People at the craft fairs keep asking us for a little junk-art robot for the desk, so I want one in the shop, made to order, about 50 a year. Picture a round-bodied figure with two red LED eyes, arms you bend into a pose, a clip for each hand to hold a note or a card heart, and legs you can set at hip and ankle. It should look as if somebody built it from kitchen and workshop odds and ends.

It has to stand in our 220 x 170 mm gift box, 170 mm high, with its arms down, and weigh under 260 g. I want at least 85 mm of reach from body to clip tip and 10 g in each hand without sagging. With its arms down and both hands loaded it must stay up on a surface tilted 10 degrees. Reckon on someone re-posing the arms once a week for three years; if an arm wears out, we must be able to swap it and keep the figure. Somebody will lean a hand on its head, say 100 N, and somebody will knock a foot with 10 N. Neither may break it. The eyes run on 3 V from ordinary shop batteries, 150 hours a set, with a switch on the figure, and the customer changes the batteries with one screwdriver. Indoor use only, IP20.

We sell it for about 160 euros, so parts and work have to stay under 80. We have a bench for soldering, gluing and painting. Outside we can use machinists, moulders, sheet-metal and wire people, foundries, print bureaus, platers, a rubber supplier and the usual electronics and fastener catalogues.

# The design

**What a desk asks of it**

The loads are small but awkward. Each hand holds 10 g at the end of a long arm. A leaning hand puts 100 N on the head, so 50 N on each leg. A knock puts 10 N on a foot. The figure must also stand on a 10 degree slope, on feet that still look like feet.

**Two cells set the size of the body**

Each eye is a 10 mm red LED behind 220 ohm: (3 - 1.8) / 220 = 5.5 mA, so 11 mA and 33 mW for both. 150 hours ask for 1,640 mAh. AAA cells hold about 1,100 and fall short. AA cells hold about 2,500. C cells would last longer, but add some 40 g each and break the 260 g limit. So it is two AA cells in a bought holder, 58 x 32.4 mm.

The body is a bowl 120 mm across with a deck on top. The holder sits 25 mm aft of the centre. Its rear corners reach a radius of 50 mm, where the bowl's inner wall is at 51, so a smaller body would not take it there.

A battery door under the belly would save lifting the deck. But the rib that ties the hips together runs across that opening, with the holder's two ribs behind it, so a door would mean cutting them or fishing the cells out between them. The deck comes off instead, with the head on it, after two screws.

**Standing up with loaded hands**

I estimate the centre of mass at 80 mm high and about 4 mm ahead of the feet's middle, with arms down and 10 g in each hand. The soles bear out to a radius of 21.1 mm, so it tips at atan((21.1 - 4.1) / 80) = 12 degrees. Feet 36 mm across would tip just under 10.

The cells have to be aft. They and the holder weigh 53 g, and at 25 mm they draw the centre back by 53 x 25 / 252 = 5.3 mm. With the cells in the middle it would tip at 8.3 degrees.

**Arms that stay where they are put**

A chain of ball joints would not tire, but two of them with end fittings cost far more than two lengths of wire, and the 80 euros are needed elsewhere. Steel wire springs back. Annealed copper yields and stays.

At the cuff, where the free wire starts, 10 g at 82 mm and a 3 g clip at 60 mm ask for 0.010 N m. A 2 mm wire starts to yield at about pi x 2³ / 32 x 70 MPa = 0.055 N m. A 1 mm wire would yield at 0.007 and sag.

Over the wire goes a 7 mm rubber sleeve, 38 mm long as fitted. Pad, cuff, sleeve and a bought 50 mm alligator clip give 4.8 + 11.2 + 38 + 44 = 98 mm of reach.

Copper tires, fastest at a sharp edge. So the cuff's bore opens in a bell of 15 mm radius. The wire ends in an eye under one screw inside the shell, and the pad is stuck down with silicone that peels. A tired arm comes off whole.

**Legs like saw blades, joints that stay stiff**

Each leg is two toothed strips of 0.6 mm steel, one on each side of the foot's ridge. The joints hold by friction. A plain clamped stack would lose its grip after a few hundredths of a millimetre of wear, so disc springs keep up the force.

- Hip: one spring at 500 N. With friction of 0.2 on mean radii of 2.9 and 2.1 mm, 0.2 x 500 x 5.0 = 0.5 N m.
- Ankle: two nested springs on each side at 230 N, about 0.4 N m in all.

Standing asks at most 0.252 x 9.81 x 0.021 = 0.05 N m before the figure tips. The strips rub on the ends of a brass axle that stands 0.4 mm proud of the foot on each side, so the clamp squeezes no nylon.

The hip hangs from a 1.2 mm steel angle with one M3 screw, in a pocket that stops it turning. The angle is bent through 82 degrees, not 90, so that a straight driver passes knee and foot.

**A hand on the head**

The head's rim stands on the deck at a radius of about 46 mm, 12 mm inside the skirt. If the rim carries all 100 N, that is 0.35 N/mm, and 0.35 x 12 / (1.8² / 6) = 8 MPa in a 1.8 mm deck, which sintered PA12, breaking at about 45 MPa, carries easily. The pillar round the crown screw also stands on the deck, in its middle; what share it takes is to be tested.

Each strip then takes 25 N about 5 mm off the line between its holes. At the tooth roots 5.0 mm of width is left: 25 x 5 / (5.0 x 0.6² / 6) = 420 MPa. Soft steel would fold, so strips and brackets are C45, hardened to 44 HRC after bending, and then yield only above 1,000 MPa. How far the stress peaks at the notched roots is still to be worked out.

**Fifty a year without a mould**

A 4,000 euro mould over one year's 50 figures is 80 euros each, the whole budget for one piece. So head, deck, lower shell, dome, feet, pads and cuffs are sintered in PA12. Head, deck, lower shell and feet are sanded and painted. Sintering allows ribs, pockets and bosses without draft; it asks for openings that let the powder out and 0.3 mm of play at fits. The ankle hole is drilled afterwards, because a press fit needs a truer size.

Strips and brackets are laser-cut and bent, plated after hardening, then baked. The axle is turned brass. Clips, switch, holder, connectors, LEDs, springs and screws come from catalogues.

**Eyes, switch and leads**

Current runs through a 250 mA fuse and a toggle switch at the front under the belly. Three harnesses are soldered, sleeved and tested on the bench: cells with fuse, switch, eyes. In the body they only plug together. The eyes' leads pass a 9 mm hole in the deck and are tied to a peg beneath it. A slack loop lets the deck lift 80 mm before they pull.

**Putting it together, and taking an arm off**

1. Set the threaded inserts and glue in the dome.
2. Build each leg on the bench and hang it with its one screw.
3. Crimp each wire into its clip, slide on sleeve, cuff and pad, curl the eye and clamp it in the shell.
4. Fit switch, sockets, holder, fuse and cells.
5. Bolt the head to the deck with one long crown screw, tie the leads, plug in and close.

To change an arm: deck off, one screw out, peel the pad.

**The brief, point by point**

- Box: met, at 194 mm wide, about 145 deep and 154 high over the crown screw, arms down, in a box of 220 x 170 x 170.
- Mass: the pieces add up to an estimated 232 g. Under 260; to be weighed.
- Reach: met, 98 mm against 85.
- 10 g a hand: met by calculation for the single 2 mm wire, with a factor of five; still open for the thinner wires that weekly posing asks for.
- 10 degree slope: 12 by estimate, to be tested. With loaded arms straight ahead it tips sooner.
- Weekly posing for three years, about 156 bends: missed. I expect a few hundred bends of 60 degrees at best, but only some tens through the full range, so a hard-used arm will miss it. Before release the single wire must become several thinner ones, which strain less in the same bend; their number and thickness are to be worked out against sagging and against the rubber sleeve, which pulls a bent arm straight, and tested over 156 full bends of a loaded arm. The arm swap is met.
- 100 N on the head: missed off centre, and to be tested on centre. By calculation, the peak at the tooth roots left out, the strips hold if the push is central, and so does the deck if the head's rim carries it. More than 2 x 0.4 / 100 = 8 mm fore or aft, the ankles turn and the figure folds. There are no stops at hip or ankle. Before release each hip and ankle needs a stiffer spring pack that holds at least 100 x 0.021 = 2.1 N m, for a hand right above one leg, so that none gives way before the figure tips over the edge of its soles. Whether strips, screws and brackets bear them, and a hand can still set the legs, is to be worked out, and the push off centre tested. The model does not have these changes yet: it still shows the single 2 mm wire in each arm and the weaker springs at hip and ankle.
- 10 N on a foot: sideways, the bracket sees about 390 MPa at its screw hole, at most double that at the hole's edge, and holds, as it yields above 1,000; the whole leg is to be tested. Fore and aft at the sole it asks 0.57 N m of a hip that holds 0.5, so the leg swings and must be reset; a hip that holds 2.1 will stay put.
- 3 V and 150 hours: met on capacity, 1,640 of about 2,500 mAh, with the eyes dimming toward the end.
- Cells with one screwdriver: met, two deck screws.
- IP20: met; the shells' openings are filled or covered, so no 12.5 mm probe gets in, and the 0 asks for no seals.
- Under 80 euros: not costed; quotes for the pieces and the hours at the bench must be added up before release. Sintering instead of moulds, copper wire arms and catalogue parts serve it.

design.py (build123d, millimetres) builds the pieces and their assembly, and ends with product, the parts list, where each made piece names the folder of its shop programs. Its other words: bodies: what moves as one, the first standing still; joins: how the copies of a body hold; joints: a tree, each at 0 in the pose drawn; holds_by: the pair that keeps a setting, or hand, or load; springs: their two ends; cables: drawn only; order: each copy with the way it comes from, and how far; show: about six seconds of the product at work; slings: cloth or cord fast to two bodies; in_place: wound, tied or threaded where it sits; limbs: a latch, tab or flap that bends as part of its piece; yearly: how many are made in a year; spec: the ratings, loads, sizes and flows of such a product; drives: what moves each axis; tools: tool points with their payload. Part 1 of 2:

FILE: design.py
"""A desk figure with lit eyes, bendable arms and clip hands.

The face looks toward -y. Left and right are the figure's own: its left is +x.
"""
import functools
import math

from build123d import *


WALL = 1.8  # of head, deck and lower shell
SLIP = 0.3  # play at each side of a sintered fit
SNUG = 0.2  # the same, round a bought wire, lens or bush, or filled with glue
LEAD_IN = 0.4
M3, M3_HOLE, M4, M4_HOLE = 3, 3.4, 4, 4.3
INSERT_D, INSERT_L, INSERT_DEPTH = 4, 4, 6  # M3 heat-set inserts and their holes

# Body: a lower shell and a deck that meet at the seam
BODY_R = 60
SEAM_Z = 99
SEAM_BREAK = 0.3
SKIRT_H = 10
DECK_Z = SEAM_Z + SKIRT_H
BOWL_R, BOWL_FLAT_R, BOWL_DEPTH = 34.5, 26, 28.5  # the side is one arc, tangent to a flat bottom
BOWL_CENTRE = BOWL_R - BOWL_DEPTH  # of that arc, above the seam
LIP_R, LIP_T, LIP_H = 57.6, 1.3, 2.5  # the deck's lip pilots it in the shell
DECK_SCREW_R, DECK_SCREW_L, DECK_BOSS_D = 52.5, 14, 7
DECK_SCREW_ANGLES = (-113, 80)  # not opposite, so that they fit one way only
RIB_T = 2.4  # of the ribs that tie the hips together and bear the cells
DOME_H, DOME_SPIGOT_R, DOME_WALL = 16, 24, 1.5

# Head
HEAD_R, HEAD_TOP_R, HEAD_H = 47, 29, 43
HEAD_ARC_R = (HEAD_H**2 + (HEAD_R - HEAD_TOP_R) ** 2) / (2 * (HEAD_R - HEAD_TOP_R))  # upright at the rim
BAND_H, BAND_PROUD = 4, 0.3
CROWN_RING_W, CROWN_DEPTH = 1.4, 1.7
CROWN_SCREW_L, CROWN_WASHER = 50, (3.2, 12, 1)
CROWN_HEAD = (6, 2.7, 0.8, 1.3)  # across, high, and its slot's width and depth
PILLAR_D = 7  # round the crown screw
GROOVE_DEPTH, KEY_W = 0.7, 8  # the rim stands in a groove of the deck and is clocked by a key
EYE_SPREAD, EYE_RISE = 28.5, 24  # degrees from the front, and above level
EYE_SEAT, EYE_SEAT_D = 2.4, 14  # flat for the LED's flange behind the wall
LED_D, LED_L, LED_FLANGE_D, LED_FLANGE_T = 10, 11.5, 11, 2  # 10 mm LED; its length is from the flange
LED_LEAD, LED_PITCH, LED_LEAD_L = 0.5, 2.54, 8
RESISTOR_D, RESISTOR_L, RESISTOR_WIRE, RESISTOR_LEG, LAP = 2.4, 6.3, 0.6, 4.5, 3
SHRINK_T, SHRINK_L, JOINT_L = 0.3, 20, 6  # heat-shrink tube: its wall, and its length over a resistor or fuse and over a joint

# Legs
LEG_X = 31
HIP_Z, HIP_TILT = 57, 12
HIP_WASHER, HIP_SCREW_L = (4.3, 12, 1), 10
HIP_SPRING, HIP_SQUEEZE = (4.2, 10, 0.6, 0.85), 0.19  # disc spring: bore, outside, thickness, free height; 500 N at that squeeze
BRACKET_T, BRACKET_W, BRACKET_H, BRACKET_BEND = 1.2, 11, 14.4, 1.8
FLANGE_L, FLANGE_HOLE_X, FLANGE_CORNER, FLANGE_SCREW_L = 12.5, 8, 1, 5  # from the bend's outer corner, under the belly
FLANGE_TILT = 8  # off square, so that a straight driver passes knee and foot on the way to its screw
HIP_BOSS_D, HIP_BOSS_H = 9, 7.5
STRIP_T, STRIP_W, STRIP_BEND = 0.6, 7, 0.9
HIP_TAB = 6.6  # from the hip's axis to the strip's first bend
KNEES = {1: ((38.7, 48.7), (40.2, 23)), -1: ((26, 47.2), (21, 22.2))}  # x, z: outer strip 1, inner strip -1, whose lower step is eased to clear the die
ANKLE_Z, ANKLE_TAB = 16, 4.8
TEETH, TOOTH_PITCH, TOOTH_DEPTH, TOOTH_LAND, TOOTH_ROOT = 5, 4, 2.4, 0.8, 0.5  # the depth is to the corner that the root's radius rounds
FOOT_R, FOOT_RIM, FOOT_TOP_R, FOOT_H, RIDGE_H, FOOT_WALL = 21.5, 1.5, 17.5, 10, 21.8, 2
RIDGE_TOP_W, RIDGE_ROOT_W, RIDGE_BLEND, FOOT_EDGE = 8.6, 15.5, 2, 0.8
ANKLE_W, ANKLE_SEAT_R, ANKLE_SCREW_L = 9.4, 4.2, 5  # between the strips, which bear on the axle's ends
AXLE_D, AXLE_PROUD, AXLE_BREAK, AXLE_MOUTH = 6.5, 0.4, 0.2, 4  # knurled; it stands proud of the foot at both ends, so that no nylon is squeezed
COLLAR_D, COLLAR_L, AXLE_HOLE = 7.5, 1.2, 6.4  # its stop, and the drilled hole that it is pressed into
ANKLE_SPRING, ANKLE_SPRINGS, ANKLE_SQUEEZE = (3.2, 6, 0.3, 0.45), 2, 0.11  # disc springs, nested under each head; 230 N at that squeeze
SET_RANGE = 15  # of hips and ankles, each way

# Arms: lengths run along the core from the shell's skin
SHOULDER_AHEAD, SHOULDER_DROP = 13, 37
PAD_D, PAD_EDGE, PAD_CONE_D, PAD_CONE_H, PAD_BOSS_D, PAD_BOSS_H, PAD_NECK_D, PAD_H = 31, 1.1, 12, 2.4, 10, 4, 7.5, 4.8
CUFF_ROOT_D, CUFF_D, CUFF_LAND, CUFF_FLARE, CUFF_L, CUFF_BORE, CUFF_BREAK = 9, 6.7, 1.4, 4, 11.2, 2.4, 0.3
SPIGOT_D, SPIGOT_L = 5, 4.5  # of the cuff, glued into the pad, so that the two bear the arm's bending as one
BELL_R, BELL_L = 15, 5  # the cuff's bore flares, so that the core bends over this radius and not over an edge
SLEEVE_D = 7
CORE_D = 2
ARM_LEAD, UPPER_ARC, ARM_MID, LOWER_ARC, ARM_TAIL = 1, 7, 4, 20, 6  # along the sleeve: straight, bend, straight, bend, straight
POSE = {1: (86, 54, 115, 12, 121), -1: (-69, 31, -94, 26, 167)}  # turn, bend, turn, bend, twist of the wrist
ARM_AXIS = {1: (94, -57), -1: (151, -10)}  # bearing and rise of the axis that each arm is bent about
ARM_RANGE = {1: (-70, 95), -1: (-30, 130)}  # left: from held out sideways to curled before the belly; right: from hanging to upright
LOOP_R, LOOP_ANGLE, LOOP_IN, LOOP_SCREW_L = 2.7, 255, 11.5, 6  # the core's eye inside the shell; it runs clockwise round its screw, which draws it shut
ANCHOR_W, ANCHOR_H, ANCHOR_END = 9, 7.5, 4.5
INSERT_HEAD_D, INSERT_HEAD_T = 6.4, 0.5  # of the anchor's insert, on which the eye is clamped
HOOK_R, HOOK_ANGLE, HOOK_X, HOOK_L = 2, 188, -8.8, 7
HOOK_OPEN, HOOK_WAY = 45, 14  # as far as the hook is bent before it goes into the clip, and how far it is pushed in along its leg

# Alligator clip, 50 mm: the pin lies along y at the origin, the jaws point to +x
CLIP_TIP, CLIP_END, CLIP_BACK, CLIP_T = 22, -27.5, -4.5, 0.4
CLIP_W, CLIP_TIP_W = 5.6, 2.8
SHANK_D, SHANK_FRONT, SHANK_Z, WRIST_X = 3.6, -17, -2.7, -22
SHANK_SEAM, NECK_W, NECK_L = 0.4, 3.8, 4  # the crimped barrel's seam; the channel narrows to the barrel
CLIP_BITE, CLIP_TOOTH, CLIP_TOOTH_H, CLIP_TEETH = -2.6, 2.2, 1, 5
LEVER_H, LEVER_SLOPE = 4.6, 13.5
THUMB_X, THUMB_D, DIMPLE_R, DIMPLE_DEPTH = -10, 6.6, 2, 1.4
PIN_D, PIN_BORE, PIN_HEAD_D, PIN_HEAD_T = 1.6, 0.9, 2.6, 0.3
COIL_D, COIL_WIRE, COIL_TURNS = 2.5, 0.5, 4
JAW_OPEN = 20

# Toggle switch with an M6 x 0.75 bush
SWITCH_TILT, SWITCH_SPOT, SWITCH_PANEL, SWITCH_POCKET = 21, 0.5, 4, 1.5
BUSH_D, BUSH_L, BUSH_PITCH = 6, 9, 0.75
SWITCH_HOLE = BUSH_D + 2 * SNUG
CASE_L, CASE_W, CASE_H = 13.2, 7.9, 9.7
BAT_PIVOT, BAT_L, BAT_D, BAT_BALL, BAT_THROW = 6.9, 11.1, 3.2, 4.3, 25
TERMINAL_X, TERMINAL_T, TERMINAL_W, TERMINAL_L = (-4.7, 0), 0.8, 2, 4.2
PLATE_D, PLATE_T = 13.5, 1.2
PANEL_NUT_AF, PANEL_NUT_T = 8, 2

# Holder for two AA cells (IEC LR6), the fuse, and the plugs of cells and eyes
HOLDER_L, HOLDER_W, HOLDER_H, HOLDER_WALL = 58, 32.4, 15, 1.2
HOLDER_FLOOR, HOLDER_Y, HOLDER_Z = 2, 25, -15  # aft, against the arms and what they hold
HOLDER_HOLES, HOLDER_SCREW_L = ((-14, -7.5), (14, 7.5)), 6
CELL_D, CELL_L, CELL_PITCH, CELL_CATCH = 14.3, 50.3, 15, 0.7
CONTACT_T, CONTACT_NIB, CONTACT_PRESS = 0.4, 0.5, 0.3
HOLDER_BOSS_D, HOLDER_BOSS_H, TAG_L = 8, 7.5, 0.6
SOCKET_L, SOCKET_W, SOCKET_H = 9, 6.4, 5
SOCKET_X, SOCKET_Y, SOCKET_Z = 14, -9, -16  # both stand mouth up, with a finger's room all round their plugs
CRADLE_H, CRADLE_SLIT = 6, 3.6
PLUG_L, PLUG_W, PLUG_H, PLUG_IN, PLUG_PITCH = 11, 4.6, 3, 5, 2
WIRE_D = 1.2  # 26 AWG
FUSE_D, FUSE_L, FUSE_X, FUSE_RISE = 2.8, 7.1, -29, 5.5
FUSE_CLIP_L, FUSE_CLIP_T, FUSE_CATCH = 6, 0.9, 0.35

# The deck's hole, which a plug passes, and the peg under it, to which a 2.5 mm cable tie binds the eyes' leads
WIRE_HOLE_D, WIRE_HOLE_X = 9, 22
PEG_D, PEG_L, PEG_BAR = 3, 5.2, 7
PEG_X = WIRE_HOLE_X + (WIRE_HOLE_D + PEG_D) / 2 + LEAD_IN + SLIP
TIE_W, TIE_T, TIE_HEAD_L, TIE_HEAD_W, TIE_HEAD_H, TIE_BUNDLE = 2.5, 1, 5, 4.7, 3.6, PEG_D + WIRE_D
M3_WASHER = (3.2, 7, 0.5)  # ISO 7089

UP = (Align.CENTER, Align.CENTER, Align.MIN)
DOWN = (Align.CENTER, Align.CENTER, Align.MAX)


def sin(degrees):
    return math.sin(math.radians(degrees))


def cos(degrees):
    return math.cos(math.radians(degrees))


def tan(degrees):
    return math.tan(math.radians(degrees))


def facing(origin, bearing, rise):
    """A place whose z points along that bearing and rise, with its x uphill."""
    out = Vector(cos(bearing) * cos(rise), sin(bearing) * cos(rise), sin(rise))
    uphill = Vector(-cos(bearing) * sin(rise), -sin(bearing) * sin(rise), cos(rise))
    return Plane(origin, x_dir=uphill, z_dir=out).location


def on_bowl(bearing, drop):
    """A place on the lower shell's skin, z outward; heights count from the seam."""
    r = BOWL_FLAT_R + BOWL_R * cos(drop)
    return facing((r * cos(bearing), r * sin(bearing), BOWL_CENTRE - BOWL_R * sin(drop)), bearing, -drop)


def eye_seat(side):
    """Where an LED's flange bears, z outward; heights count from the deck."""
    bearing, reach = -90 + side * EYE_SPREAD, HEAD_ARC_R - EYE_SEAT
    r = HEAD_R - HEAD_ARC_R + reach * cos(EYE_RISE)
    return facing((r * cos(bearing), r * sin(bearing), reach * sin(EYE_RISE)), bearing, EYE_RISE)


SIDES = (1, -1)
SEAM, DECK = Pos(0, 0, SEAM_Z), Pos(0, 0, DECK_Z)
SHOULDER = {s: on_bowl(-90 + s * (90 - SHOULDER_AHEAD), SHOULDER_DROP) for s in SIDES}
LOOP_SEAT = Pos(-CORE_D / 2 - INSERT_HEAD_T, -LOOP_R, -LOOP_IN) * Rot(0, 90, 0)  # from a shoulder: the face under the head of the anchor's insert
HIP = {s: Rot(0, 0, 90 - 90 * s) * Pos(LEG_X, 0, HIP_Z) * Rot(0, -HIP_TILT, 0) for s in SIDES}  # x along the screw, outward
FLANGE = Pos(-BRACKET_T / 2, 0, BRACKET_H) * Rot(0, -FLANGE_TILT, 0)  # from a hip: the bend's outer corner, x along the flange
FLANGE_SEAT = FLANGE * Pos(FLANGE_HOLE_X, 0) * Rot(180, 0, 0)  # the face that the bracket bears on
SWITCH_SEAT = on_bowl(-90, 90 - SWITCH_TILT) * Pos(0, 0, -SWITCH_SPOT)
DECK_SCREWS = [(DECK_SCREW_R * cos(a), DECK_SCREW_R * sin(a)) for a in DECK_SCREW_ANGLES]
HOLDER_SCREWS = [(x, HOLDER_Y + y) for x, y in HOLDER_HOLES]
WASHER_FACE = BRACKET_T / 2 + HIP_WASHER[2]  # from the bracket's middle
STACK = {1: WASHER_FACE, -1: WASHER_FACE + HIP_SPRING[3] - HIP_SQUEEZE}  # from there to the outer and the inner strip
ANKLE_PACK = ANKLE_SPRING[3] + (ANKLE_SPRINGS - 1) * ANKLE_SPRING[2] - ANKLE_SQUEEZE  # from a strip to its screw's head
SOCKET_FEET = [(s * SOCKET_X, SOCKET_Y, SOCKET_Z) for s in SIDES]  # of the eyes' socket and the cells'


# ---------------------------------------------------------------- head and body


@functools.cache
def bowl(inset=0.0):
    """The lower shell as a solid, with its skin moved in by inset."""
    r = BOWL_R - inset
    with BuildPart() as solid:
        with BuildSketch(Plane.XZ):
            with BuildLine():
                side = CenterArc((BOWL_FLAT_R, BOWL_CENTRE), r, -90, 90)
                Polyline(side @ 1, (0, BOWL_CENTRE), (0, BOWL_CENTRE - r), side @ 0)
            make_face()
        revolve(axis=Axis.Z)
    return solid.part


def lead_in(d):
    """Chamfers the mouth of a hole in the face z = 0 of the current places."""
    Cone(d / 2 - 0.1, d / 2 + LEAD_IN, LEAD_IN + 0.1, align=DOWN, mode=Mode.SUBTRACT)


def insert_hole():
    Cylinder(INSERT_D / 2, INSERT_DEPTH, align=DOWN, mode=Mode.SUBTRACT)
    lead_in(INSERT_D)


def loop_slot(play):
    """The outline, at a shoulder, of the slot that the core's eye passes."""
    with Locations((0, -LOOP_R)):
        RectangleRounded(CORE_D + 2 * play, 2 * LOOP_R + CORE_D + 2 * play, 0.5)


def make_head():
    def radius(z, inset=0):
        return HEAD_R - HEAD_ARC_R + math.sqrt((HEAD_ARC_R - inset) ** 2 - z**2)

    floor = HEAD_H - CROWN_DEPTH
    ceiling = floor - WALL
    ring = HEAD_TOP_R - CROWN_RING_W
    with BuildPart() as head:
        with BuildSketch(Plane.XZ) as profile:
            with BuildLine():
                Polyline((HEAD_R - WALL, 0), (HEAD_R - WALL, -GROOVE_DEPTH), (HEAD_R + BAND_PROUD, -GROOVE_DEPTH), (HEAD_R + BAND_PROUD, BAND_H - BAND_PROUD), (radius(BAND_H), BAND_H))
                RadiusArc((radius(BAND_H), BAND_H), (HEAD_TOP_R, HEAD_H), -HEAD_ARC_R)
                Polyline((HEAD_TOP_R, HEAD_H), (ring, HEAD_H), (ring - CROWN_DEPTH / 2, floor), (M3_HOLE / 2, floor), (M3_HOLE / 2, 0), (PILLAR_D / 2, 0),
                         (PILLAR_D / 2, ceiling - WALL), (PILLAR_D / 2 + WALL, ceiling), (radius(ceiling, WALL), ceiling))
                RadiusArc((radius(ceiling, WALL), ceiling), (HEAD_R - WALL, 0), HEAD_ARC_R - WALL)
            make_face()
            fillet(profile.vertices().group_by(Axis.Y)[-1], 0.7)
        revolve(axis=Axis.Z)
        with Locations((0, HEAD_R, 0)):  # notch for the deck's key
            Box(KEY_W + 2 * SLIP, 4 * WALL, GROOVE_DEPTH, align=DOWN, mode=Mode.SUBTRACT)
        with Locations(*[eye_seat(s) for s in SIDES]):
            Cylinder(EYE_SEAT_D / 2, EYE_SEAT / 2, align=UP)
            Cylinder(LED_D / 2 + SNUG, 2 * EYE_SEAT, align=UP, mode=Mode.SUBTRACT)
    return head.part


def make_deck():
    """Its origin lies in the seam."""
    under, bore, neck = SKIRT_H - WALL, BODY_R - WALL, LIP_R - LIP_T
    with BuildPart() as deck:
        with BuildSketch(Plane.XZ) as profile:
            with BuildLine():
                Polyline((0, SKIRT_H), (BODY_R, SKIRT_H), (BODY_R, SEAM_BREAK), (BODY_R - SEAM_BREAK, 0), (LIP_R, 0), (LIP_R, LEAD_IN - LIP_H), (LIP_R - LEAD_IN, -LIP_H),
                         (neck, -LIP_H), (neck, 1), (bore, 2 + bore - neck), (bore, under), (0, under), close=True)
            make_face()
            fillet(profile.vertices().group_by(Axis.Y)[-1].sort_by(Axis.X)[-1], 0.5)
        revolve(axis=Axis.Z)
        with BuildSketch(Plane.XY.offset(SKIRT_H)):  # groove for the head's rim, broken by the key
            Circle(HEAD_R + BAND_PROUD + SLIP)
            Circle(HEAD_R - WALL - SLIP, mode=Mode.SUBTRACT)
            with Locations((0, HEAD_R)):
                Rectangle(KEY_W, 4 * WALL, mode=Mode.SUBTRACT)
        extrude(amount=-GROOVE_DEPTH, mode=Mode.SUBTRACT)
        with BuildSketch(Plane.XY.offset(under)):  # rib under the groove
            Circle(HEAD_R + 1)
            Circle(HEAD_R - WALL - 1, mode=Mode.SUBTRACT)
        extrude(amount=-GROOVE_DEPTH)
        with Locations(*DECK_SCREWS):  # sleeves down to the shell's bosses
            Cylinder(DECK_BOSS_D / 2, under, align=UP)
        with Locations((0, 0, SKIRT_H), *[(x, y, SKIRT_H) for x, y in DECK_SCREWS]):
            Hole(M3_HOLE / 2)
        with Locations((0, LIP_R)):  # notch in the lip for the shell's key
            Box(KEY_W + 2 * SLIP, 4 * LIP_T, LIP_H, align=DOWN, mode=Mode.SUBTRACT)
        with Locations((WIRE_HOLE_X, 0, SKIRT_H), Pos(WIRE_HOLE_X, 0, under) * Rot(180, 0, 0)):
            Cylinder(WIRE_HOLE_D / 2, WALL / 2, align=DOWN, mode=Mode.SUBTRACT)
            lead_in(WIRE_HOLE_D)
        with Locations((PEG_X, 0, under)):
            Cylinder(PEG_D / 2, PEG_L, align=DOWN)
            with Locations((0, 0, -PEG_L)):  # its bar keeps the tie on
                Box(PEG_D + SNUG, PEG_BAR, WALL, align=DOWN)
    return deck.part


def make_lower_shell():
    """Its origin lies in the seam. All that stands inside it is."""
    hips = [SEAM.inverse() * HIP[s] for s in SIDES]
    with BuildPart() as fittings:
        with Locations(*[Rot(0, 0, a) * Pos(DECK_SCREW_R, 0) for a in DECK_SCREW_ANGLES]):  # bosses of the deck screws
            Cylinder(DECK_BOSS_D / 2, BOWL_DEPTH, align=DOWN)
            with Locations((DECK_BOSS_D / 2, 0, -LIP_H - 0.5)):
                Box(DECK_BOSS_D, DECK_BOSS_D, BOWL_DEPTH, align=DOWN)
        with Locations(*[SHOULDER[s] * LOOP_SEAT * Pos(ANCHOR_END, 0) for s in SIDES]):  # anchors of the arms
            Box(LOOP_IN + ANCHOR_END, ANCHOR_W, ANCHOR_H, align=(Align.MAX, Align.CENTER, Align.MAX))
        with Locations(*[hip * FLANGE_SEAT for hip in hips]):  # pads and bosses over the hip brackets
            Cylinder(HIP_BOSS_D / 2, HIP_BOSS_H, align=DOWN)
            with Locations((FLANGE_L / 2 - FLANGE_HOLE_X, 0)):
                Box(FLANGE_L + 2 * WALL, BRACKET_W + 2 * WALL, 2 * WALL, align=(Align.CENTER,) * 3)
        with Locations(SWITCH_SEAT):
            Box(CASE_L + 2 * WALL, CASE_W + 2 * WALL, SWITCH_PANEL + SWITCH_POCKET, align=DOWN)
        rib_h = HOLDER_Z + BOWL_DEPTH - WALL - SLIP  # clear of the dome's spigot
        with Locations((0, 0, HOLDER_Z)):  # rib from hip to hip
            Box(2 * BODY_R, RIB_T, rib_h, align=DOWN)
        with Locations(*[(x, 0, HOLDER_Z) for x, _ in HOLDER_SCREWS]):  # ribs and bosses under the cell holder
            Box(RIB_T, BODY_R, rib_h, align=(Align.CENTER, Align.MIN, Align.MAX))
        with Locations(*[(x, y, HOLDER_Z) for x, y in HOLDER_SCREWS]):
            Cylinder(HOLDER_BOSS_D / 2, HOLDER_BOSS_H, align=DOWN)
        with Locations(*[(x, 0, HOLDER_Z) for x, _, _ in SOCKET_FEET]):  # webs from the rib to the sockets' cradles
            Box(RIB_T, -SOCKET_Y - SOCKET_H / 2 - WALL / 2, rib_h / 2, align=(Align.CENTER, Align.MAX, Align.MAX))
        with Locations(*[(x, y, z + CRADLE_H) for x, y, z in SOCKET_FEET]):  # the cradles
            Box(SOCKET_W + 2 * WALL, SOCKET_H + 2 * WALL, CRADLE_H + rib_h / 3, align=DOWN)
            Box(SOCKET_W + 2 * SNUG, SOCKET_H + 2 * SNUG, CRADLE_H, align=DOWN, mode=Mode.SUBTRACT)
            with Locations((0, SOCKET_H / 2)):  # slit, through which the leads go in sideways
                Box(CRADLE_SLIT, 2 * SOCKET_H, 2 * CRADLE_H, align=(Align.CENTER, Align.MAX, Align.MAX), mode=Mode.SUBTRACT)
        with BuildSketch(Plane((FUSE_X, 0, HOLDER_Z + FUSE_RISE), x_dir=(0, 1, 0), z_dir=(1, 0, 0))):  # clip of the fuse, on the rib
            r = FUSE_D / 2 + SHRINK_T
            Polygon((0, -r), (RIB_T / 4, -r), (RIB_T / 4, -FUSE_RISE), (r, -FUSE_RISE), (r, r / 3), (r - FUSE_CATCH, r * 0.75), (r, r * 1.3), (r + FUSE_CLIP_T, r * 1.3),
                    (r + FUSE_CLIP_T, -FUSE_RISE - WALL), (0, -FUSE_RISE - 2 * WALL), align=None)
            mirror(about=Plane.YZ)
        extrude(amount=FUSE_CLIP_L / 2, both=True)
        with Locations((0, LIP_R, -SEAM_BREAK)):  # key, on which the deck's lip stands high unless the face looks forward
            Box(KEY_W, 2 * LIP_T, LIP_H + WALL, align=DOWN)
        add(bowl(WALL / 2), mode=Mode.INTERSECT)
    with BuildPart() as shell:
        add(bowl())
        split(bisect_by=Plane.XY, keep=Keep.BOTTOM)
        chamfer(shell.faces().sort_by(Axis.Z)[-1].edges(), SEAM_BREAK)
        add(bowl(WALL), mode=Mode.SUBTRACT)
        Cylinder(LIP_R + SLIP, LIP_H + 0.5, align=DOWN, mode=Mode.SUBTRACT)
        with Locations((0, 0, -BOWL_DEPTH)):
            Cylinder(DOME_SPIGOT_R + SLIP, WALL, align=UP, mode=Mode.SUBTRACT)
        add(fittings.part)
        with Locations(*[hip * FLANGE * Pos(FLANGE_L / 2, 0) for hip in hips]):  # pockets that clock the brackets
            Box(FLANGE_L + 2 * SLIP, BRACKET_W + 2 * SLIP, 2 * WALL, align=DOWN, mode=Mode.SUBTRACT)
        with BuildSketch(*[Plane(SHOULDER[s]) for s in SIDES]):
            loop_slot(SLIP)
        extrude(amount=2 * WALL, both=True, mode=Mode.SUBTRACT)
        with Locations(SWITCH_SEAT):
            Cylinder(PLATE_D / 2 + SLIP, WALL, align=UP, mode=Mode.SUBTRACT)
            Cylinder(SWITCH_HOLE / 2, SWITCH_PANEL, align=DOWN, mode=Mode.SUBTRACT)
            with Locations((0, 0, -SWITCH_PANEL)):  # pocket that keeps the switch from turning
                Box(CASE_L + 2 * SLIP, CASE_W + 2 * SLIP, CASE_H, align=DOWN, mode=Mode.SUBTRACT)
        with Locations(*[SHOULDER[s] * LOOP_SEAT for s in SIDES], *[hip * FLANGE_SEAT for hip in hips],
                       *DECK_SCREWS, *[(x, y, HOLDER_Z) for x, y in HOLDER_SCREWS]):
            insert_hole()
    return shell.part


DOME_R = (BOWL_FLAT_R**2 + DOME_H**2) / (2 * DOME_H)
DOME_BORE_R = DOME_SPIGOT_R - DOME_WALL


def make_belly_dome():
    """Its origin lies in the face that is glued to the shell."""
    bore_end = DOME_R - DOME_H - math.sqrt((DOME_R - DOME_WALL) ** 2 - DOME_BORE_R**2)
    with BuildPart() as dome:
        with BuildSketch(Plane.XZ):
            with BuildLine():
                RadiusArc((0, -DOME_H), (BOWL_FLAT_R, 0), -DOME_R)
                Polyline((BOWL_FLAT_R, 0), (DOME_SPIGOT_R, 0), (DOME_SPIGOT_R, WALL - LEAD_IN), (DOME_SPIGOT_R - LEAD_IN, WALL), (DOME_BORE_R, WALL), (DOME_BORE_R, bore_end))  # spigot
                RadiusArc((DOME_BORE_R, bore_end), (0, DOME_WALL - DOME_H), DOME_R - DOME_WALL)
                Line((0, DOME_WALL - DOME_H), (0, -DOME_H))
            make_face()
        revolve(axis=Axis.Z)
    return dome.part


def make_switch_plate():
    with BuildPart() as plate:
        Cylinder(PLATE_D / 2, PLATE_T, align=UP)
        Hole(SWITCH_HOLE / 2)
    return plate.part


# ---------------------------------------------------------------- legs


def make_hip_bracket():
    """Its origin lies on the hip's axis, which is x."""
    face, under = BRACKET_T / 2, BRACKET_H - BRACKET_T * tan((90 - FLANGE_TILT) / 2)
    end = [(p.X, p.Z) for p in ((FLANGE * Pos(FLANGE_L, 0, z)).position for z in (-BRACKET_T, 0))]
    with BuildPart() as bracket:
        with BuildSketch(Plane.XZ) as profile:
            Polygon((-face, 0), (face, 0), (face, under), *end, (-face, BRACKET_H), align=None)
            fillet(profile.vertices().sort_by_distance((face, under))[0], BRACKET_BEND)
            fillet(profile.vertices().sort_by_distance((-face, BRACKET_H))[0], BRACKET_BEND + BRACKET_T)
        extrude(amount=BRACKET_W / 2, both=True)
        fillet(bracket.edges().filter_by(FLANGE.z_axis).sort_by(Axis.X)[-2:], FLANGE_CORNER)
        Cylinder(BRACKET_W / 2, BRACKET_T, rotation=(0, 90, 0))
        Cylinder(M4_HOLE / 2, BRACKET_T, rotation=(0, 90, 0), mode=Mode.SUBTRACT)
        with Locations(FLANGE_SEAT):
            Hole(M3_HOLE / 2, 2 * BRACKET_T)
    return bracket.part


def strip_line(which):
    """The middle line of a left leg's strip, from the hip's hole over four bends to the ankle's hole."""
    at_hip, ankle_x = which * (STACK[which] + STRIP_T / 2), LEG_X + which * (ANKLE_W + STRIP_T) / 2
    return [(HIP[1] * Pos(at_hip, 0, 0)).position, (HIP[1] * Pos(at_hip, 0, -HIP_TAB)).position, *[Vector(x, 0, z) for x, z in KNEES[which]],
            Vector(ankle_x, 0, ANKLE_Z + ANKLE_TAB), Vector(ankle_x, 0, ANKLE_Z)]


def saw_teeth():
    """The notches in a strip's front edge, each as left, right and root: along the web from its middle, and across."""
    mouth = (TOOTH_PITCH - TOOTH_LAND) / 2
    return [[(u - mouth, -STRIP_W / 2), (u + mouth, -STRIP_W / 2), (u, TOOTH_DEPTH - STRIP_W / 2)]
            for u in ((k - (TEETH - 1) / 2) * TOOTH_PITCH for k in range(TEETH))]


def strip(which, side):
    line = strip_line(which)

    def flat(origin, along):
        return Plane(origin, x_dir=along, z_dir=along.cross(Vector(0, 1, 0)))

    ends = [(flat(line[0], line[1] - line[0]), M4_HOLE), (flat(line[-1], line[-2] - line[-1]), M3_HOLE)]
    with BuildPart() as part:
        with BuildLine() as path:
            FilletPolyline(*line, radius=STRIP_BEND + STRIP_T / 2)
        with BuildSketch(Plane(line[0], x_dir=(0, 1, 0), z_dir=line[1] - line[0])):
            Rectangle(STRIP_W, STRIP_T)
        sweep(path=path.wire())
        for plane, hole in ends:
            with Locations(plane):
                Cylinder(STRIP_W / 2, STRIP_T)
                Cylinder(hole / 2, STRIP_T, mode=Mode.SUBTRACT)
        with BuildSketch(flat((line[2] + line[3]) / 2, line[3] - line[2])) as notches:
            for notch in saw_teeth():
                Polygon(*notch, align=None)
            fillet(notches.vertices().group_by(Axis.Y)[-1], TOOTH_ROOT)
        extrude(amount=STRIP_T, both=True, mode=Mode.SUBTRACT)
        if side < 0:
            mirror(about=Plane.YZ, mode=Mode.REPLACE)
    return part.part


def make_left_outer_strip():
    return strip(1, 1)


def make_left_inner_strip():
    return strip(-1, 1)


def make_right_outer_strip():
    return strip(1, -1)


def make_right_inner_strip():
    return strip(-1, -1)


def make_foot():
    """A cone with a ridge fore and aft; its origin is the middle of the sole, and the axle's collar lies at +x."""
    rise = RIDGE_H - FOOT_H
    with BuildPart() as foot:
        with BuildSketch(Plane.XZ):
            with BuildLine():
                Polyline((0, RIDGE_H), (0, 0), (FOOT_R - LEAD_IN, 0), (FOOT_R, LEAD_IN), (FOOT_R, FOOT_RIM), (FOOT_TOP_R, FOOT_H))
                RadiusArc((FOOT_TOP_R, FOOT_H), (0, RIDGE_H), -(FOOT_TOP_R**2 + rise**2) / (2 * rise))
            make_face()
        revolve(axis=Axis.Z)
        with BuildSketch(Plane.XZ) as scoop:
            Polygon((RIDGE_ROOT_W / 2, FOOT_H + 0.2), (FOOT_R, FOOT_H + 0.2), (FOOT_R, RIDGE_H), (RIDGE_TOP_W / 2, RIDGE_H), align=None)
            fillet(scoop.vertices().group_by(Axis.Y)[0].sort_by(Axis.X)[0], RIDGE_BLEND)
            mirror(about=Plane.YZ)
        extrude(amount=FOOT_R, both=True, mode=Mode.SUBTRACT)
        scooped = [face for face in foot.faces() if face.geom_type in (GeomType.PLANE, GeomType.CYLINDER) and face.center().Z > FOOT_H]
        fillet([edge for face in scooped for edge in face.edges() if edge.geom_type != GeomType.LINE], FOOT_EDGE)
        for s in SIDES:  # flat recesses, which open upward for the strips to swing
            with BuildSketch(Plane((s * (ANKLE_W / 2 - AXLE_PROUD), 0, ANKLE_Z), x_dir=(0, s, 0), z_dir=(s, 0, 0))):
                Circle(ANKLE_SEAT_R)
                x, y = ANKLE_SEAT_R * cos(SET_RANGE), -ANKLE_SEAT_R * sin(SET_RANGE)
                Polygon((-x, y), (x, y), (x + rise * sin(SET_RANGE), y + rise * cos(SET_RANGE)), (-x - rise * sin(SET_RANGE), y + rise * cos(SET_RANGE)), align=None)
            extrude(amount=RIDGE_ROOT_W / 2, mode=Mode.SUBTRACT)
        with Locations(Pos(ANKLE_W / 2 - COLLAR_L, 0, ANKLE_Z) * Rot(0, 90, 0)):  # the axle's hole and its collar's seat
            Cylinder(COLLAR_D / 2 + SNUG, COLLAR_L, align=UP, mode=Mode.SUBTRACT)
            Cylinder(AXLE_HOLE / 2, ANKLE_W, align=DOWN, mode=Mode.SUBTRACT)
            lead_in(AXLE_HOLE)
        with BuildSketch(Plane.XZ):  # hollow sole
            Polygon((0, 0), (FOOT_R - FOOT_WALL, 0), (FOOT_TOP_R - FOOT_WALL, FOOT_H - FOOT_WALL), (0, FOOT_H - FOOT_WALL), align=None)
        revolve(axis=Axis.Z, mode=Mode.SUBTRACT)
    return foot.part


def make_ankle_axle():
    """Knurled, and tapped M3 from end to end; its origin is the collar's face"""
    with BuildPart() as axle:
        Cylinder(AXLE_D / 2, ANKLE_W, align=UP)
        Cylinder(COLLAR_D / 2, COLLAR_L, align=UP)
        ends = axle.faces().sort_by(Axis.Z)
        chamfer(ends[0].edges() + ends[-1].edges(), AXLE_BREAK)
        with Locations(Rot(180, 0, 0), (0, 0, ANKLE_W)):
            CounterSinkHole(M3 / 2, AXLE_MOUTH / 2, counter_sink_angle=90)
    return axle.part


# ---------------------------------------------------------------- arms


def bent(start, moves):
    """The middle line of a wire that leaves start along z, and the place where it ends. A bend goes toward x."""
    edges, here = [], start
    for word, amount, *radius in moves:
        if word == "TURN":
            here = here * Rot(0, 0, amount)
        elif word == "FEED":
            edges.append(Edge.make_line(here.position, (here := here * Pos(0, 0, amount)).position))
        else:
            places = [here * Pos(radius[0], 0) * Rot(0, a, 0) * Pos(-radius[0], 0) for a in (0, amount / 2, amount)]
            edges.append(Edge.make_three_point_arc(*[p.position for p in places]))
            here = places[-1]
    return edges, here


def arm_moves(side):
    """The arm as it is posed, from the cuff to the end of the sleeve."""
    turn_1, bend_1, turn_2, bend_2, twist = POSE[side]
    return [("FEED", ARM_LEAD), ("TURN", turn_1), ("BEND", bend_1, UPPER_ARC / math.radians(bend_1)), ("FEED", ARM_MID),
            ("TURN", turn_2), ("BEND", bend_2, LOWER_ARC / math.radians(bend_2)), ("FEED", ARM_TAIL), ("TURN", twist)]


CUFF_END = Pos(0, 0, PAD_H + CUFF_L)
WRIST = {s: bent(CUFF_END, arm_moves(s))[1] for s in SIDES}  # from a shoulder
CLIP_ON_WRIST = Plane((-SHANK_Z, 0, -WRIST_X), x_dir=(0, 0, 1), z_dir=(1, 0, 0)).location
CORE_START = Pos(0, 0, -LOOP_IN) * Rot(0, 0, -90) * Pos(LOOP_R, 0) * Rot(0, -LOOP_ANGLE, 0) * Pos(-LOOP_R, 0)


def core_moves(side, inner=0):
    """From the eye, through shoulder and arm, to the hook; inner lengthens it at the eye's end."""
    return [("FEED", inner + LOOP_IN + PAD_H + CUFF_L), *arm_moves(side), ("FEED", HOOK_X - WRIST_X)]


def wire_along(start, moves):
    path = Wire(bent(start, moves)[0])
    with BuildPart() as wire:
        with BuildSketch(Plane(start)):
            Circle(CORE_D / 2)
        sweep(path=path)
    return wire.part


def hook_moves(angle=HOOK_ANGLE):
    """The hook, bent so far; what is not bent yet lengthens its leg."""
    return [("TURN", 180), ("BEND", angle, HOOK_R), ("FEED", HOOK_L + math.radians(HOOK_ANGLE - angle) * HOOK_R)]


def core(side):
    """An eye for its screw at one end; the other passes the clip's floor and is folded back under it."""
    return wire_along(CORE_START, [("BEND", LOOP_ANGLE, LOOP_R), ("TURN", 90), *core_moves(side), *hook_moves()])


def make_left_core():
    return core(1)


def make_right_core():
    return core(-1)


def sleeve(side):
    """Rubber tube, stretched at its end over the clip's shank."""
    path = Wire(bent(CUFF_END, arm_moves(side))[0])
    with BuildPart() as tube:
        with BuildSketch(Plane(CUFF_END)):
            Circle(SLEEVE_D / 2)
            Circle(CORE_D / 2, mode=Mode.SUBTRACT)
        sweep(path=path)
        with Locations(WRIST[side]):
            Cylinder(SHANK_D / 2, WRIST_X - CLIP_END, align=DOWN, mode=Mode.SUBTRACT)
    return tube.part


def make_left_sleeve():
    return sleeve(1)


def make_right_sleeve():
    return sleeve(-1)


def make_shoulder_pad():
    """A shallow cup that hugs the shell; its origin lies on the shell's skin."""
    r, neck = PAD_D / 2, PAD_CONE_D / 2
    round_r = BOWL_FLAT_R / cos(SHOULDER_DROP) + BOWL_R  # the shell's curve across the pad
    fall = [PAD_CONE_H - PAD_EDGE + c - math.sqrt(c**2 - r**2) for c in (BOWL_R, round_r)]  # from the boss to the rim, up and across
    depth = PAD_D / 4
    with BuildPart() as pad:
        with BuildSketch(Plane.XY.offset(PAD_CONE_H)):
            Circle(neck)
        with BuildSketch(Plane.XY.offset(PAD_CONE_H - depth)):
            Ellipse(*[neck + (r - neck) * depth / f for f in fall])
        loft(ruled=True)
        Cylinder(r, PAD_D, mode=Mode.INTERSECT)
        with Locations((0, 0, PAD_CONE_H)):
            Cone(neck, PAD_BOSS_D / 2, (PAD_BOSS_H - PAD_CONE_H) / 2, align=UP)
            Cylinder(PAD_BOSS_D / 2, PAD_BOSS_H - PAD_CONE_H, align=UP)
            Cylinder(PAD_NECK_D / 2, PAD_H - PAD_CONE_H, align=UP)
        with Locations(SHOULDER[1].inverse()):
            add(bowl(), mode=Mode.SUBTRACT)
        with BuildSketch(Plane.XY.offset(-WALL)):  # tongue that fills the shell's slot beside the core
            loop_slot(0)
            with Locations((0, -SPIGOT_D / 2 - 2 * SLIP)):
                Rectangle(PAD_D, PAD_D, align=(Align.CENTER, Align.MIN), mode=Mode.SUBTRACT)
        extrude(amount=WALL + PAD_EDGE)
        with Locations((0, 0, PAD_H)):  # for the cuff's spigot
            Hole(SPIGOT_D / 2 + SNUG)
    return pad.part


def make_cuff():
    """Its origin is the shoulder that bears on the pad."""
    spigot = SPIGOT_D / 2
    with BuildPart() as cuff:
        with BuildSketch(Plane.XZ):
            with BuildLine():
                root, waist = (CUFF_ROOT_D / 2, CUFF_LAND), (CUFF_D / 2, CUFF_LAND + CUFF_FLARE)
                throat, mouth = (CUFF_BORE / 2, CUFF_L - BELL_L), (CUFF_BORE / 2 + BELL_R - math.sqrt(BELL_R**2 - BELL_L**2), CUFF_L)
                Polyline(waist, (CUFF_D / 2, CUFF_L - CUFF_BREAK), (CUFF_D / 2 - CUFF_BREAK, CUFF_L), mouth)
                TangentArc(throat, mouth, tangent=(0, 1))
                Polyline(throat, (CUFF_BORE / 2, CUFF_BREAK - SPIGOT_L), (CUFF_BORE / 2 + CUFF_BREAK, -SPIGOT_L), (spigot - CUFF_BREAK, -SPIGOT_L), (spigot, CUFF_BREAK - SPIGOT_L), (spigot, 0),
                         (CUFF_ROOT_D / 2 - CUFF_BREAK, 0), (CUFF_ROOT_D / 2, CUFF_BREAK), root)
                TangentArc(waist, root, tangent=(0, -1))
            make_face()
        revolve(axis=Axis.Z)
    return cuff.part


def clip_bite():
    """The line along which the jaws' teeth mesh, from the tip back."""
    return [(CLIP_TIP - k * CLIP_TOOTH / 2, CLIP_BITE + k * 0.1 + (k % 2 - 0.5) * CLIP_TOOTH_H) for k in range(2 * CLIP_TEETH)]


def clip_plan(wide, inset):
    """A jaw from above: widening from the barrel, even at the ears, narrowing to the tip."""
    half = [(SHANK_FRONT, NECK_W / 2 - inset), (SHANK_FRONT + NECK_L, wide / 2 - inset), (CLIP_TIP / 4, wide / 2 - inset), (CLIP_TIP / 2, CLIP_TIP_W * 0.8 - inset), (CLIP_TIP - inset, CLIP_TIP_W / 2 - inset)]
    Polygon(*[(x, -y) for x, y in half], *reversed(half), align=None)


def make_clip_base():
    """The fixed half: barrel, channel, ears and toothed jaw. The barrel is sold as an open U, and is drawn crimped."""
    rim, notch = SHANK_Z + 0.9, CLIP_BACK + 1.3
    with BuildPart() as base:
        with BuildSketch(Plane.XZ):
            with BuildLine():
                Polyline((6.3, notch), (9.3, notch), *reversed(clip_bite()), (CLIP_TIP, CLIP_BACK + 0.3), (CLIP_TIP - 0.3, CLIP_BACK), (SHANK_FRONT, CLIP_BACK), (SHANK_FRONT, rim), (-5.2, rim))
                ThreePointArc((-5.2, rim), (0, 2.6), (6.3, notch))
            make_face()
        extrude(amount=CLIP_W / 2, both=True)
        with BuildSketch():
            clip_plan(CLIP_W, 0)
        extrude(amount=CLIP_W, both=True, mode=Mode.INTERSECT)
        with BuildSketch(Plane.XY.offset(CLIP_BACK + CLIP_T)):
            clip_plan(CLIP_W, CLIP_T)
        extrude(amount=2 * CLIP_W, mode=Mode.SUBTRACT)
        with Locations(Pos(SHANK_FRONT + CLIP_T, 0, SHANK_Z) * Rot(0, -90, 0)):
            Cylinder(SHANK_D / 2, SHANK_FRONT + CLIP_T - CLIP_END, align=UP)
            with Locations((-0.45, 0)):
                Box(rim - CLIP_BACK, NECK_W, CLIP_T, align=UP)
            Cylinder(CORE_D / 2, CLIP_TIP, align=UP, mode=Mode.SUBTRACT)  # crimped down on the core
            Box(SHANK_D, SHANK_SEAM, CLIP_TIP, align=(Align.MIN, Align.CENTER, Align.MIN), mode=Mode.SUBTRACT)
        with BuildSketch(Plane.XY.offset(CLIP_BACK)):  # the core leaves through the floor here
            with Locations((HOOK_X + HOOK_R, 0)):
                SlotOverall(2 * CORE_D + 0.6, CORE_D + 0.6)
        extrude(amount=CLIP_T, mode=Mode.SUBTRACT)
        Cylinder(PIN_D / 2, CLIP_W, rotation=(90, 0, 0), mode=Mode.SUBTRACT)
    return base.part


CLIP_LEVER = Pos(0, 0, LEVER_H) * Rot(0, LEVER_SLOPE, 0)  # the moving half's back


def make_clip_jaw():
    """The moving half: toothed jaw, ears and thumb lever."""
    wide = CLIP_W - 2 * CLIP_T - 0.2

    def back(x, below=0):
        return x, LEVER_H - x * tan(LEVER_SLOPE) - below

    with BuildPart() as jaw:
        with BuildSketch(Plane.XZ):
            with BuildLine():
                Polyline((-2.6, 0), back(-4.5, 2.2), back(-6.5, 1.4), back(-6.5), back(CLIP_TIP), *[(x, z + 0.05) for x, z in clip_bite()], back(9.6, 1.7), back(5.5, 1.7), (4.4, -1.4), (1.5, -2.4))
                RadiusArc((1.5, -2.4), (-2.6, 0), 3)
            make_face()
        extrude(amount=wide / 2, both=True)
        with BuildSketch():
            clip_plan(wide, 0)
        extrude(amount=2 * CLIP_W, both=True, mode=Mode.INTERSECT)
        with BuildSketch(Plane(CLIP_LEVER).offset(-CLIP_T)):
            clip_plan(wide, CLIP_T)
        extrude(amount=2 * CLIP_W, dir=(0, 0, -1), mode=Mode.SUBTRACT)
        with Locations(CLIP_LEVER * Pos(THUMB_X, 0)):  # dished thumb pad
            Cylinder(THUMB_D / 2, 3 * CLIP_T, align=DOWN)
            with Locations((THUMB_D / 2, 0)):
                Box(THUMB_D / 2, wide, CLIP_T, align=DOWN)
            with Locations((0, 0, -CLIP_T)):
                Cylinder(THUMB_D / 2 - CLIP_T, 2 * CLIP_T, align=DOWN, mode=Mode.SUBTRACT)
            with Locations((0, 0, DIMPLE_R - DIMPLE_DEPTH)):  # dimple, pressed through its middle
                Sphere(DIMPLE_R + CLIP_T)
                Sphere(DIMPLE_R, mode=Mode.SUBTRACT)
            Cylinder(THUMB_D / 2, THUMB_D / 2, align=UP, mode=Mode.SUBTRACT)
        Cylinder(PIN_D / 2 + 0.05, CLIP_W, rotation=(90, 0, 0), mode=Mode.SUBTRACT)
    return jaw.part


def make_clip_pin():
    """A hollow rivet, rolled over at both ends."""
    with BuildPart() as pin:
        Cylinder(PIN_HEAD_D / 2, CLIP_W + 2 * PIN_HEAD_T, rotation=(90, 0, 0))
        fillet(pin.edges().filter_by(GeomType.CIRCLE), 0.8 * PIN_HEAD_T)
        Box(CLIP_W, CLIP_W, CLIP_W, mode=Mode.SUBTRACT)
        Cylinder(PIN_D / 2, CLIP_W, rotation=(90, 0, 0))
        Cylinder(PIN_BORE / 2, 2 * CLIP_W, rotation=(90, 0, 0), mode=Mode.SUBTRACT)
    return pin.part


# The spring's legs bear on the channel's floor and under the thumb lever
COIL_L = COIL_TURNS * (COIL_WIRE + 0.1) + COIL_WIRE
SPRING_PRESS = 0.2
SPRING_TIPS = (Vector(-7, 1.8, CLIP_BACK + CLIP_T + COIL_WIRE / 2 - SPRING_PRESS), (CLIP_LEVER * Pos(-6.5, -1.2, SPRING_PRESS - CLIP_T - COIL_WIRE / 2)).position)


def make_clip_spring():
    with BuildPart() as spring:
        with Locations(Rot(90, 0, 0)):
            Cylinder((COIL_D + COIL_WIRE) / 2, COIL_L)
            Cylinder((COIL_D - COIL_WIRE) / 2, COIL_L, mode=Mode.SUBTRACT)
        for tip, s in zip(SPRING_TIPS, SIDES):
            root = Vector(COIL_D / 2 * cos(-s * 62), s * (COIL_L - COIL_WIRE - 0.1) / 2, COIL_D / 2 * sin(-s * 62))
            with Locations(Plane(root, z_dir=tip - root)):
                Cylinder(COIL_WIRE / 2 - 0.01, (tip - root).length, align=UP)
    return spring.part


# ---------------------------------------------------------------- electrics, all bought


def make_eye_led():
    """Its origin is the flange's front; the anode is the lead at +y."""
    with BuildPart() as led:
        Cylinder(LED_D / 2, LED_L - LED_D / 2, align=UP)
        with Locations((0, 0, LED_L - LED_D / 2)):
            Sphere(LED_D / 2, arc_size1=0, align=UP)
        Cylinder(LED_FLANGE_D / 2, LED_FLANGE_T, align=DOWN)
        with Locations(*[(0, s * LED_PITCH / 2, -LED_FLANGE_T) for s in SIDES]):
            Box(LED_LEAD, LED_LEAD, LED_LEAD_L, align=DOWN)
    return led.part


RESISTOR_ON_LED = Pos(0, (LED_PITCH + LED_LEAD + RESISTOR_WIRE) / 2, LAP - LED_FLANGE_T - LED_LEAD_L - RESISTOR_LEG - RESISTOR_L / 2)


def axial(d, length):
    with BuildPart() as part:
        Cylinder(d / 2, length)
        fillet(part.edges().filter_by(GeomType.CIRCLE), 0.6)
        Cylinder(RESISTOR_WIRE / 2, length + 2 * RESISTOR_LEG)
    return part.part


def make_resistor():
    return axial(RESISTOR_D, RESISTOR_L)


def make_fuse():
    return axial(FUSE_D, FUSE_L)


def make_cable_tie():
    """Drawn tight round the deck's peg and the two leads of the eyes, which run along y; it takes their pull."""
    r = TIE_BUNDLE / 2
    with BuildPart() as tie:
        with Locations((-r - TIE_T / 2, 0, -r - TIE_HEAD_H / 2)):
            Box(TIE_HEAD_L, TIE_HEAD_W, TIE_HEAD_H)
            fillet(tie.edges().filter_by(Axis.Z), TIE_HEAD_L / 5)
            fillet(tie.faces().sort_by(Axis.Z)[0].edges(), TIE_T / 3)
            Box(TIE_T * 2, TIE_W + 0.6, TIE_HEAD_H, mode=Mode.SUBTRACT)  # slot for the tail
            Box(TIE_T, TIE_W, TIE_HEAD_H)  # the tail, cut flush
        with BuildSketch(Plane.XZ):
            Circle(r + TIE_T)
            with Locations((-(r + TIE_T) / 2, -(r + TIE_T) / 2)):
                Rectangle(r + TIE_T, r + TIE_T)
            Circle(r, mode=Mode.SUBTRACT)
            with Locations((-r / 2, -r / 2)):
                Rectangle(r, r, mode=Mode.SUBTRACT)
        extrude(amount=TIE_W / 2, both=True)
    return tie.part


def shrunk_over(d):
    """Over a resistor or fuse, both its legs and their joints."""
    with BuildPart() as tube:
        Cylinder(d / 2 + SHRINK_T, SHRINK_L)
        Hole(d / 2)
    return tube.part


def make_shrink_tube():
    return shrunk_over(RESISTOR_D)


def make_fuse_sleeve():
    return shrunk_over(FUSE_D)


def shrunk_on(thick, wide, length):
    """It hugs a lead of that size, which points down from z = 0, and then covers the joint at its end."""
    bare = length - JOINT_L / 3
    with BuildPart() as tube:
        with BuildSketch():
            RectangleRounded(thick + 2 * SHRINK_T, wide + 2 * SHRINK_T, SHRINK_T)
        extrude(amount=-bare)
        with Locations((0, 0, SHRINK_T - bare)):
            Cylinder(WIRE_D + SHRINK_T, JOINT_L + SHRINK_T, align=DOWN)
        Box(thick, wide, bare, align=DOWN, mode=Mode.SUBTRACT)
        with Locations((0, 0, -bare)):
            Cylinder(WIRE_D, JOINT_L, align=DOWN, mode=Mode.SUBTRACT)
    return tube.part


def make_cathode_sleeve():
    return shrunk_on(LED_LEAD, LED_LEAD, LED_LEAD_L)


def make_tag_sleeve():
    return shrunk_on(TERMINAL_T, TERMINAL_W, TERMINAL_L)


def make_switch_body():
    """Case, bush and two solder tags. Its origin is the top of the case; the lever swings along x."""
    with BuildPart() as body:
        Box(CASE_L - 0.4, CASE_W - 0.4, CASE_H, align=DOWN)
        chamfer(body.edges().group_by(Axis.Z)[0], 0.5)
        Box(CASE_L, CASE_W, 0.6, align=DOWN)
        Cylinder(BUSH_D / 2, BUSH_L, align=UP)
        chamfer(body.edges().group_by(Axis.Z)[-1], LEAD_IN)
        with Locations((0, 0, BAT_PIVOT - BAT_BALL / 2 - 0.05)):
            Cylinder(BAT_BALL / 2 + 0.05, BUSH_L, align=UP, mode=Mode.SUBTRACT)
        with Locations(*[(x, 0, -CASE_H) for x in TERMINAL_X]):
            Box(TERMINAL_T, TERMINAL_W, TERMINAL_L, align=DOWN)
            with Locations((0, 0, -0.65 * TERMINAL_L)):
                Cylinder(0.55, TERMINAL_T, rotation=(0, 90, 0), mode=Mode.SUBTRACT)
    return body.part

def make_switch_lever():
    with BuildPart() as lever:
        with Locations(Pos(0, 0, BAT_PIVOT) * Rot(0, -BAT_THROW / 2, 0)):
            Sphere(BAT_BALL / 2)
            Cone(0.38 * BAT_D, BAT_D / 2, BAT_L, align=UP)
            with Locations((0, 0, BAT_L)):
                Sphere(BAT_D / 2, arc_size1=0, align=UP)
    return lever.part


CELL_Z = HOLDER_FLOOR + CELL_D / 2
HOLDER_END = HOLDER_L / 2 - HOLDER_WALL  # inside of an end wall
CELL_PLUS = HOLDER_END - CONTACT_T - CONTACT_NIB  # from the holder's middle to a cell's plus end


def make_holder_tray():
    """The cells lie along x; its two leads leave at -x."""
    with BuildPart() as tray:
        Box(HOLDER_L, HOLDER_W, HOLDER_H, align=UP)
        fillet(tray.edges().filter_by(Axis.Z), 1)
        with Locations((0, 0, HOLDER_FLOOR)):
            Box(2 * HOLDER_END, CELL_PITCH + CELL_D + 0.2, HOLDER_H, align=UP, mode=Mode.SUBTRACT)
            Box(CELL_L - 6, 1.6, 3, align=UP)  # rib between the cells
        with BuildSketch(Plane.YZ):  # the side walls curl over the cells, and spring aside for them
            wall = (CELL_PITCH + CELL_D) / 2 + 0.1
            Polygon((wall, CELL_Z + 1.2), (wall + 0.5, CELL_Z + 1.2), (wall + 0.5, HOLDER_H), (wall, HOLDER_H), (wall - CELL_CATCH, CELL_Z + 3.1), align=None)
            mirror(about=Plane.YZ)
        extrude(amount=CELL_L / 2 - 3, both=True)
        with Locations((0, 0, CELL_Z - 1)):  # room for fingers
            Box(HOLDER_L / 2, HOLDER_W, HOLDER_H, align=UP, mode=Mode.SUBTRACT)
        with Locations(*[(x, y, HOLDER_FLOOR) for x, y in HOLDER_HOLES]):
            CounterSinkHole(1.6, 3.45, counter_sink_angle=90)
        with Locations(*[(-HOLDER_L / 2, s * CELL_PITCH / 2, CELL_Z) for s in SIDES]):
            Box(3 * HOLDER_WALL, 2, CONTACT_T, mode=Mode.SUBTRACT)
    return tray.part


def contact(spring):
    """A plate on the wall z = 0, with a conical spring for a cell's minus end or a nib for its plus end."""
    with BuildPart() as part:
        Box(9, 9, CONTACT_T, align=UP)
        if spring:
            fitted = HOLDER_END + CELL_PLUS - CELL_L + CONTACT_PRESS
            Cone(4, 2.2, fitted, align=UP)
            with Locations((0, 0, CONTACT_T)):
                Cone(3.3, 1.7, fitted - CONTACT_T, align=UP, mode=Mode.SUBTRACT)
        else:
            Cylinder(2, CONTACT_T + CONTACT_NIB, align=UP)
    return part.part


def tagged_contact(spring):
    with BuildPart() as part:
        add(contact(spring))
        Box(CONTACT_T, 2, HOLDER_WALL + TAG_L, align=DOWN)
    return part.part


def make_plus_contact():
    return tagged_contact(False)


def make_minus_contact():
    return tagged_contact(True)


def make_bridge_contact():
    """Puts the cells in series."""
    with BuildPart() as bridge:
        Box(4, CELL_PITCH, CONTACT_T, align=UP)
        for s in SIDES:
            with Locations((0, s * CELL_PITCH / 2)):
                add(contact(s < 0))
    return bridge.part


def make_cell():
    with BuildPart() as cell:
        Cylinder(CELL_D / 2, CELL_L - 1.2, align=UP)
        chamfer(cell.edges().filter_by(GeomType.CIRCLE), 0.4)
        Cylinder(2.55, CELL_L, align=UP)
    return cell.part


def plug_section(play):
    Rectangle(PLUG_W + 2 * play, PLUG_H + 2 * play)
    with Locations((0, PLUG_H / 2)):
        Rectangle(1 + 2 * play, 1 + 2 * play)  # key


def make_socket():
    """Its mouth is the origin and looks toward +x; its contacts are crimped on their leads, inside the housing."""
    with BuildPart() as socket:
        Box(SOCKET_L, SOCKET_W, SOCKET_H, align=(Align.MAX, Align.CENTER, Align.CENTER))
        with BuildSketch(Plane.YZ):
            plug_section(0.05)
        extrude(amount=-PLUG_IN, mode=Mode.SUBTRACT)
    return socket.part


def make_plug():
    with BuildPart() as plug:
        with BuildSketch(Plane.YZ.offset(-PLUG_IN)):
            plug_section(0)
        extrude(amount=PLUG_L)
        with Locations((PLUG_L - PLUG_IN, 0)):  # rim to pull it by
            Box(1, SOCKET_W, PLUG_H + 1, align=(Align.MAX, Align.CENTER, Align.CENTER))
    return plug.part


# ---------------------------------------------------------------- fasteners, all bought


def screw(d, length, head_d, head_h, land, top_d, key=None):
    """A domed head with a cross recess, or with a hexagon socket for that key."""
    with BuildPart() as part:
        with BuildSketch(Plane.XZ):
            with BuildLine():
                Polyline((top_d / 2, head_h), (0, head_h), (0, -length), (0.38 * d, -length), (d / 2, 0.12 * d - length), (d / 2, 0), (head_d / 2, 0), (head_d / 2, land))
                SagittaArc((head_d / 2, land), (top_d / 2, head_h), -0.16 * (head_h - land))
            make_face()
        revolve(axis=Axis.Z)
        with BuildSketch(Plane.XY.offset(head_h)):
            if key:
                RegularPolygon(key / 2, 6, major_radius=False)
            else:
                Rectangle(0.9 * d, 0.22 * d)
                Rectangle(0.22 * d, 0.9 * d)
        extrude(amount=-0.6 * head_h, mode=Mode.SUBTRACT)
    return part.part


def pan_screw(length):
    """ISO 7045, M3"""
    return screw(M3, length, 5.6, 2.4, 1, 3)


def make_crown_screw():
    """M3, with a slotted round head"""
    head_d, head_h, slot_w, slot_depth = CROWN_HEAD
    with BuildPart() as part:
        with BuildSketch(Plane.XZ):
            with BuildLine():
                Polyline((0, head_h), (0, -CROWN_SCREW_L), (0.38 * M3, -CROWN_SCREW_L), (M3 / 2, 0.12 * M3 - CROWN_SCREW_L), (M3 / 2, 0), (head_d / 2, 0))
                TangentArc((0, head_h), (head_d / 2, 0), tangent=(1, 0))
            make_face()
        revolve(axis=Axis.Z)
        with Locations((0, 0, head_h - slot_depth)):
            Box(slot_w, head_d, head_h, align=UP, rotation=(0, 0, 30), mode=Mode.SUBTRACT)
    return part.part


def make_deck_screw():
    return pan_screw(DECK_SCREW_L)


def button_screw(length):
    """ISO 7380, M3"""
    return screw(M3, length, 5.7, 1.65, 0.25, 2.5, key=2)


def make_core_screw():
    """ISO 7380-2, M3: its flange covers the core's eye."""
    with BuildPart() as part:
        add(button_screw(LOOP_SCREW_L))
        Cylinder(3.45, 0.6, align=UP)
    return part.part


def make_ankle_screw():
    return button_screw(ANKLE_SCREW_L)


def make_bracket_screw():
    return button_screw(FLANGE_SCREW_L)


def make_hip_screw():
    """ISO 7380, M4"""
    return screw(M4, HIP_SCREW_L, 7.6, 2.2, 0.33, 3.1, key=2.5)


def make_holder_screw():
    """ISO 10642, M3"""
    with BuildPart() as part:
        Cylinder(M3 / 2, HOLDER_SCREW_L, align=DOWN)
        Cone(M3 / 2, 3.36, 1.86, align=DOWN)
        with BuildSketch():
            RegularPolygon(1, 6, major_radius=False)
        extrude(amount=-1.1, mode=Mode.SUBTRACT)
    return part.part


def nut(d, across, high):
    with BuildPart() as part:
        Cylinder(0.58 * across, high, align=UP)
        chamfer(part.edges().filter_by(GeomType.CIRCLE), 0.07 * across)
        with BuildSketch():
            RegularPolygon(across / 2, 6, major_radius=False)
        extrude(amount=high, mode=Mode.INTERSECT)
        Hole(d / 2)
    return part.part


def make_crown_nut():
    """ISO 10511, M3"""
    with BuildPart() as part:
        add(nut(M3, 5.5, 2.4))
        with Locations((0, 0, 2.4)):
            Cone(2.6, 2.2, 1.6, align=UP)
        Hole(M3 / 2)
    return part.part


def make_hip_nut():
    return nut(M4, 7, 3.2)


def make_switch_nut():
    return nut(BUSH_D, PANEL_NUT_AF, PANEL_NUT_T)


def washer(hole, d, t):
    with BuildPart() as part:
        Cylinder(d / 2, t, align=UP)
        fillet(part.edges().filter_by(GeomType.CIRCLE).sort_by(Axis.Z)[-1], 0.2 * t)
        Hole(hole / 2)
    return part.part


def make_crown_washer():
    return washer(*CROWN_WASHER)


def make_hip_washer():
    return washer(*HIP_WASHER)


def make_washer():
    return washer(*M3_WASHER)


def disc_spring(bore, d, t, free):
    """Drawn unloaded, with its outer edge on z = 0."""
    with BuildPart() as disc:
        with BuildSketch(Plane.XZ):
            Polygon((d / 2, 0), (d / 2, t), (bore / 2, free), (bore / 2, free - t), align=None)
        revolve(axis=Axis.Z)
    return disc.part


def make_hip_spring():
    return disc_spring(*HIP_SPRING)


def make_ankle_spring():
    return disc_spring(*ANKLE_SPRING)
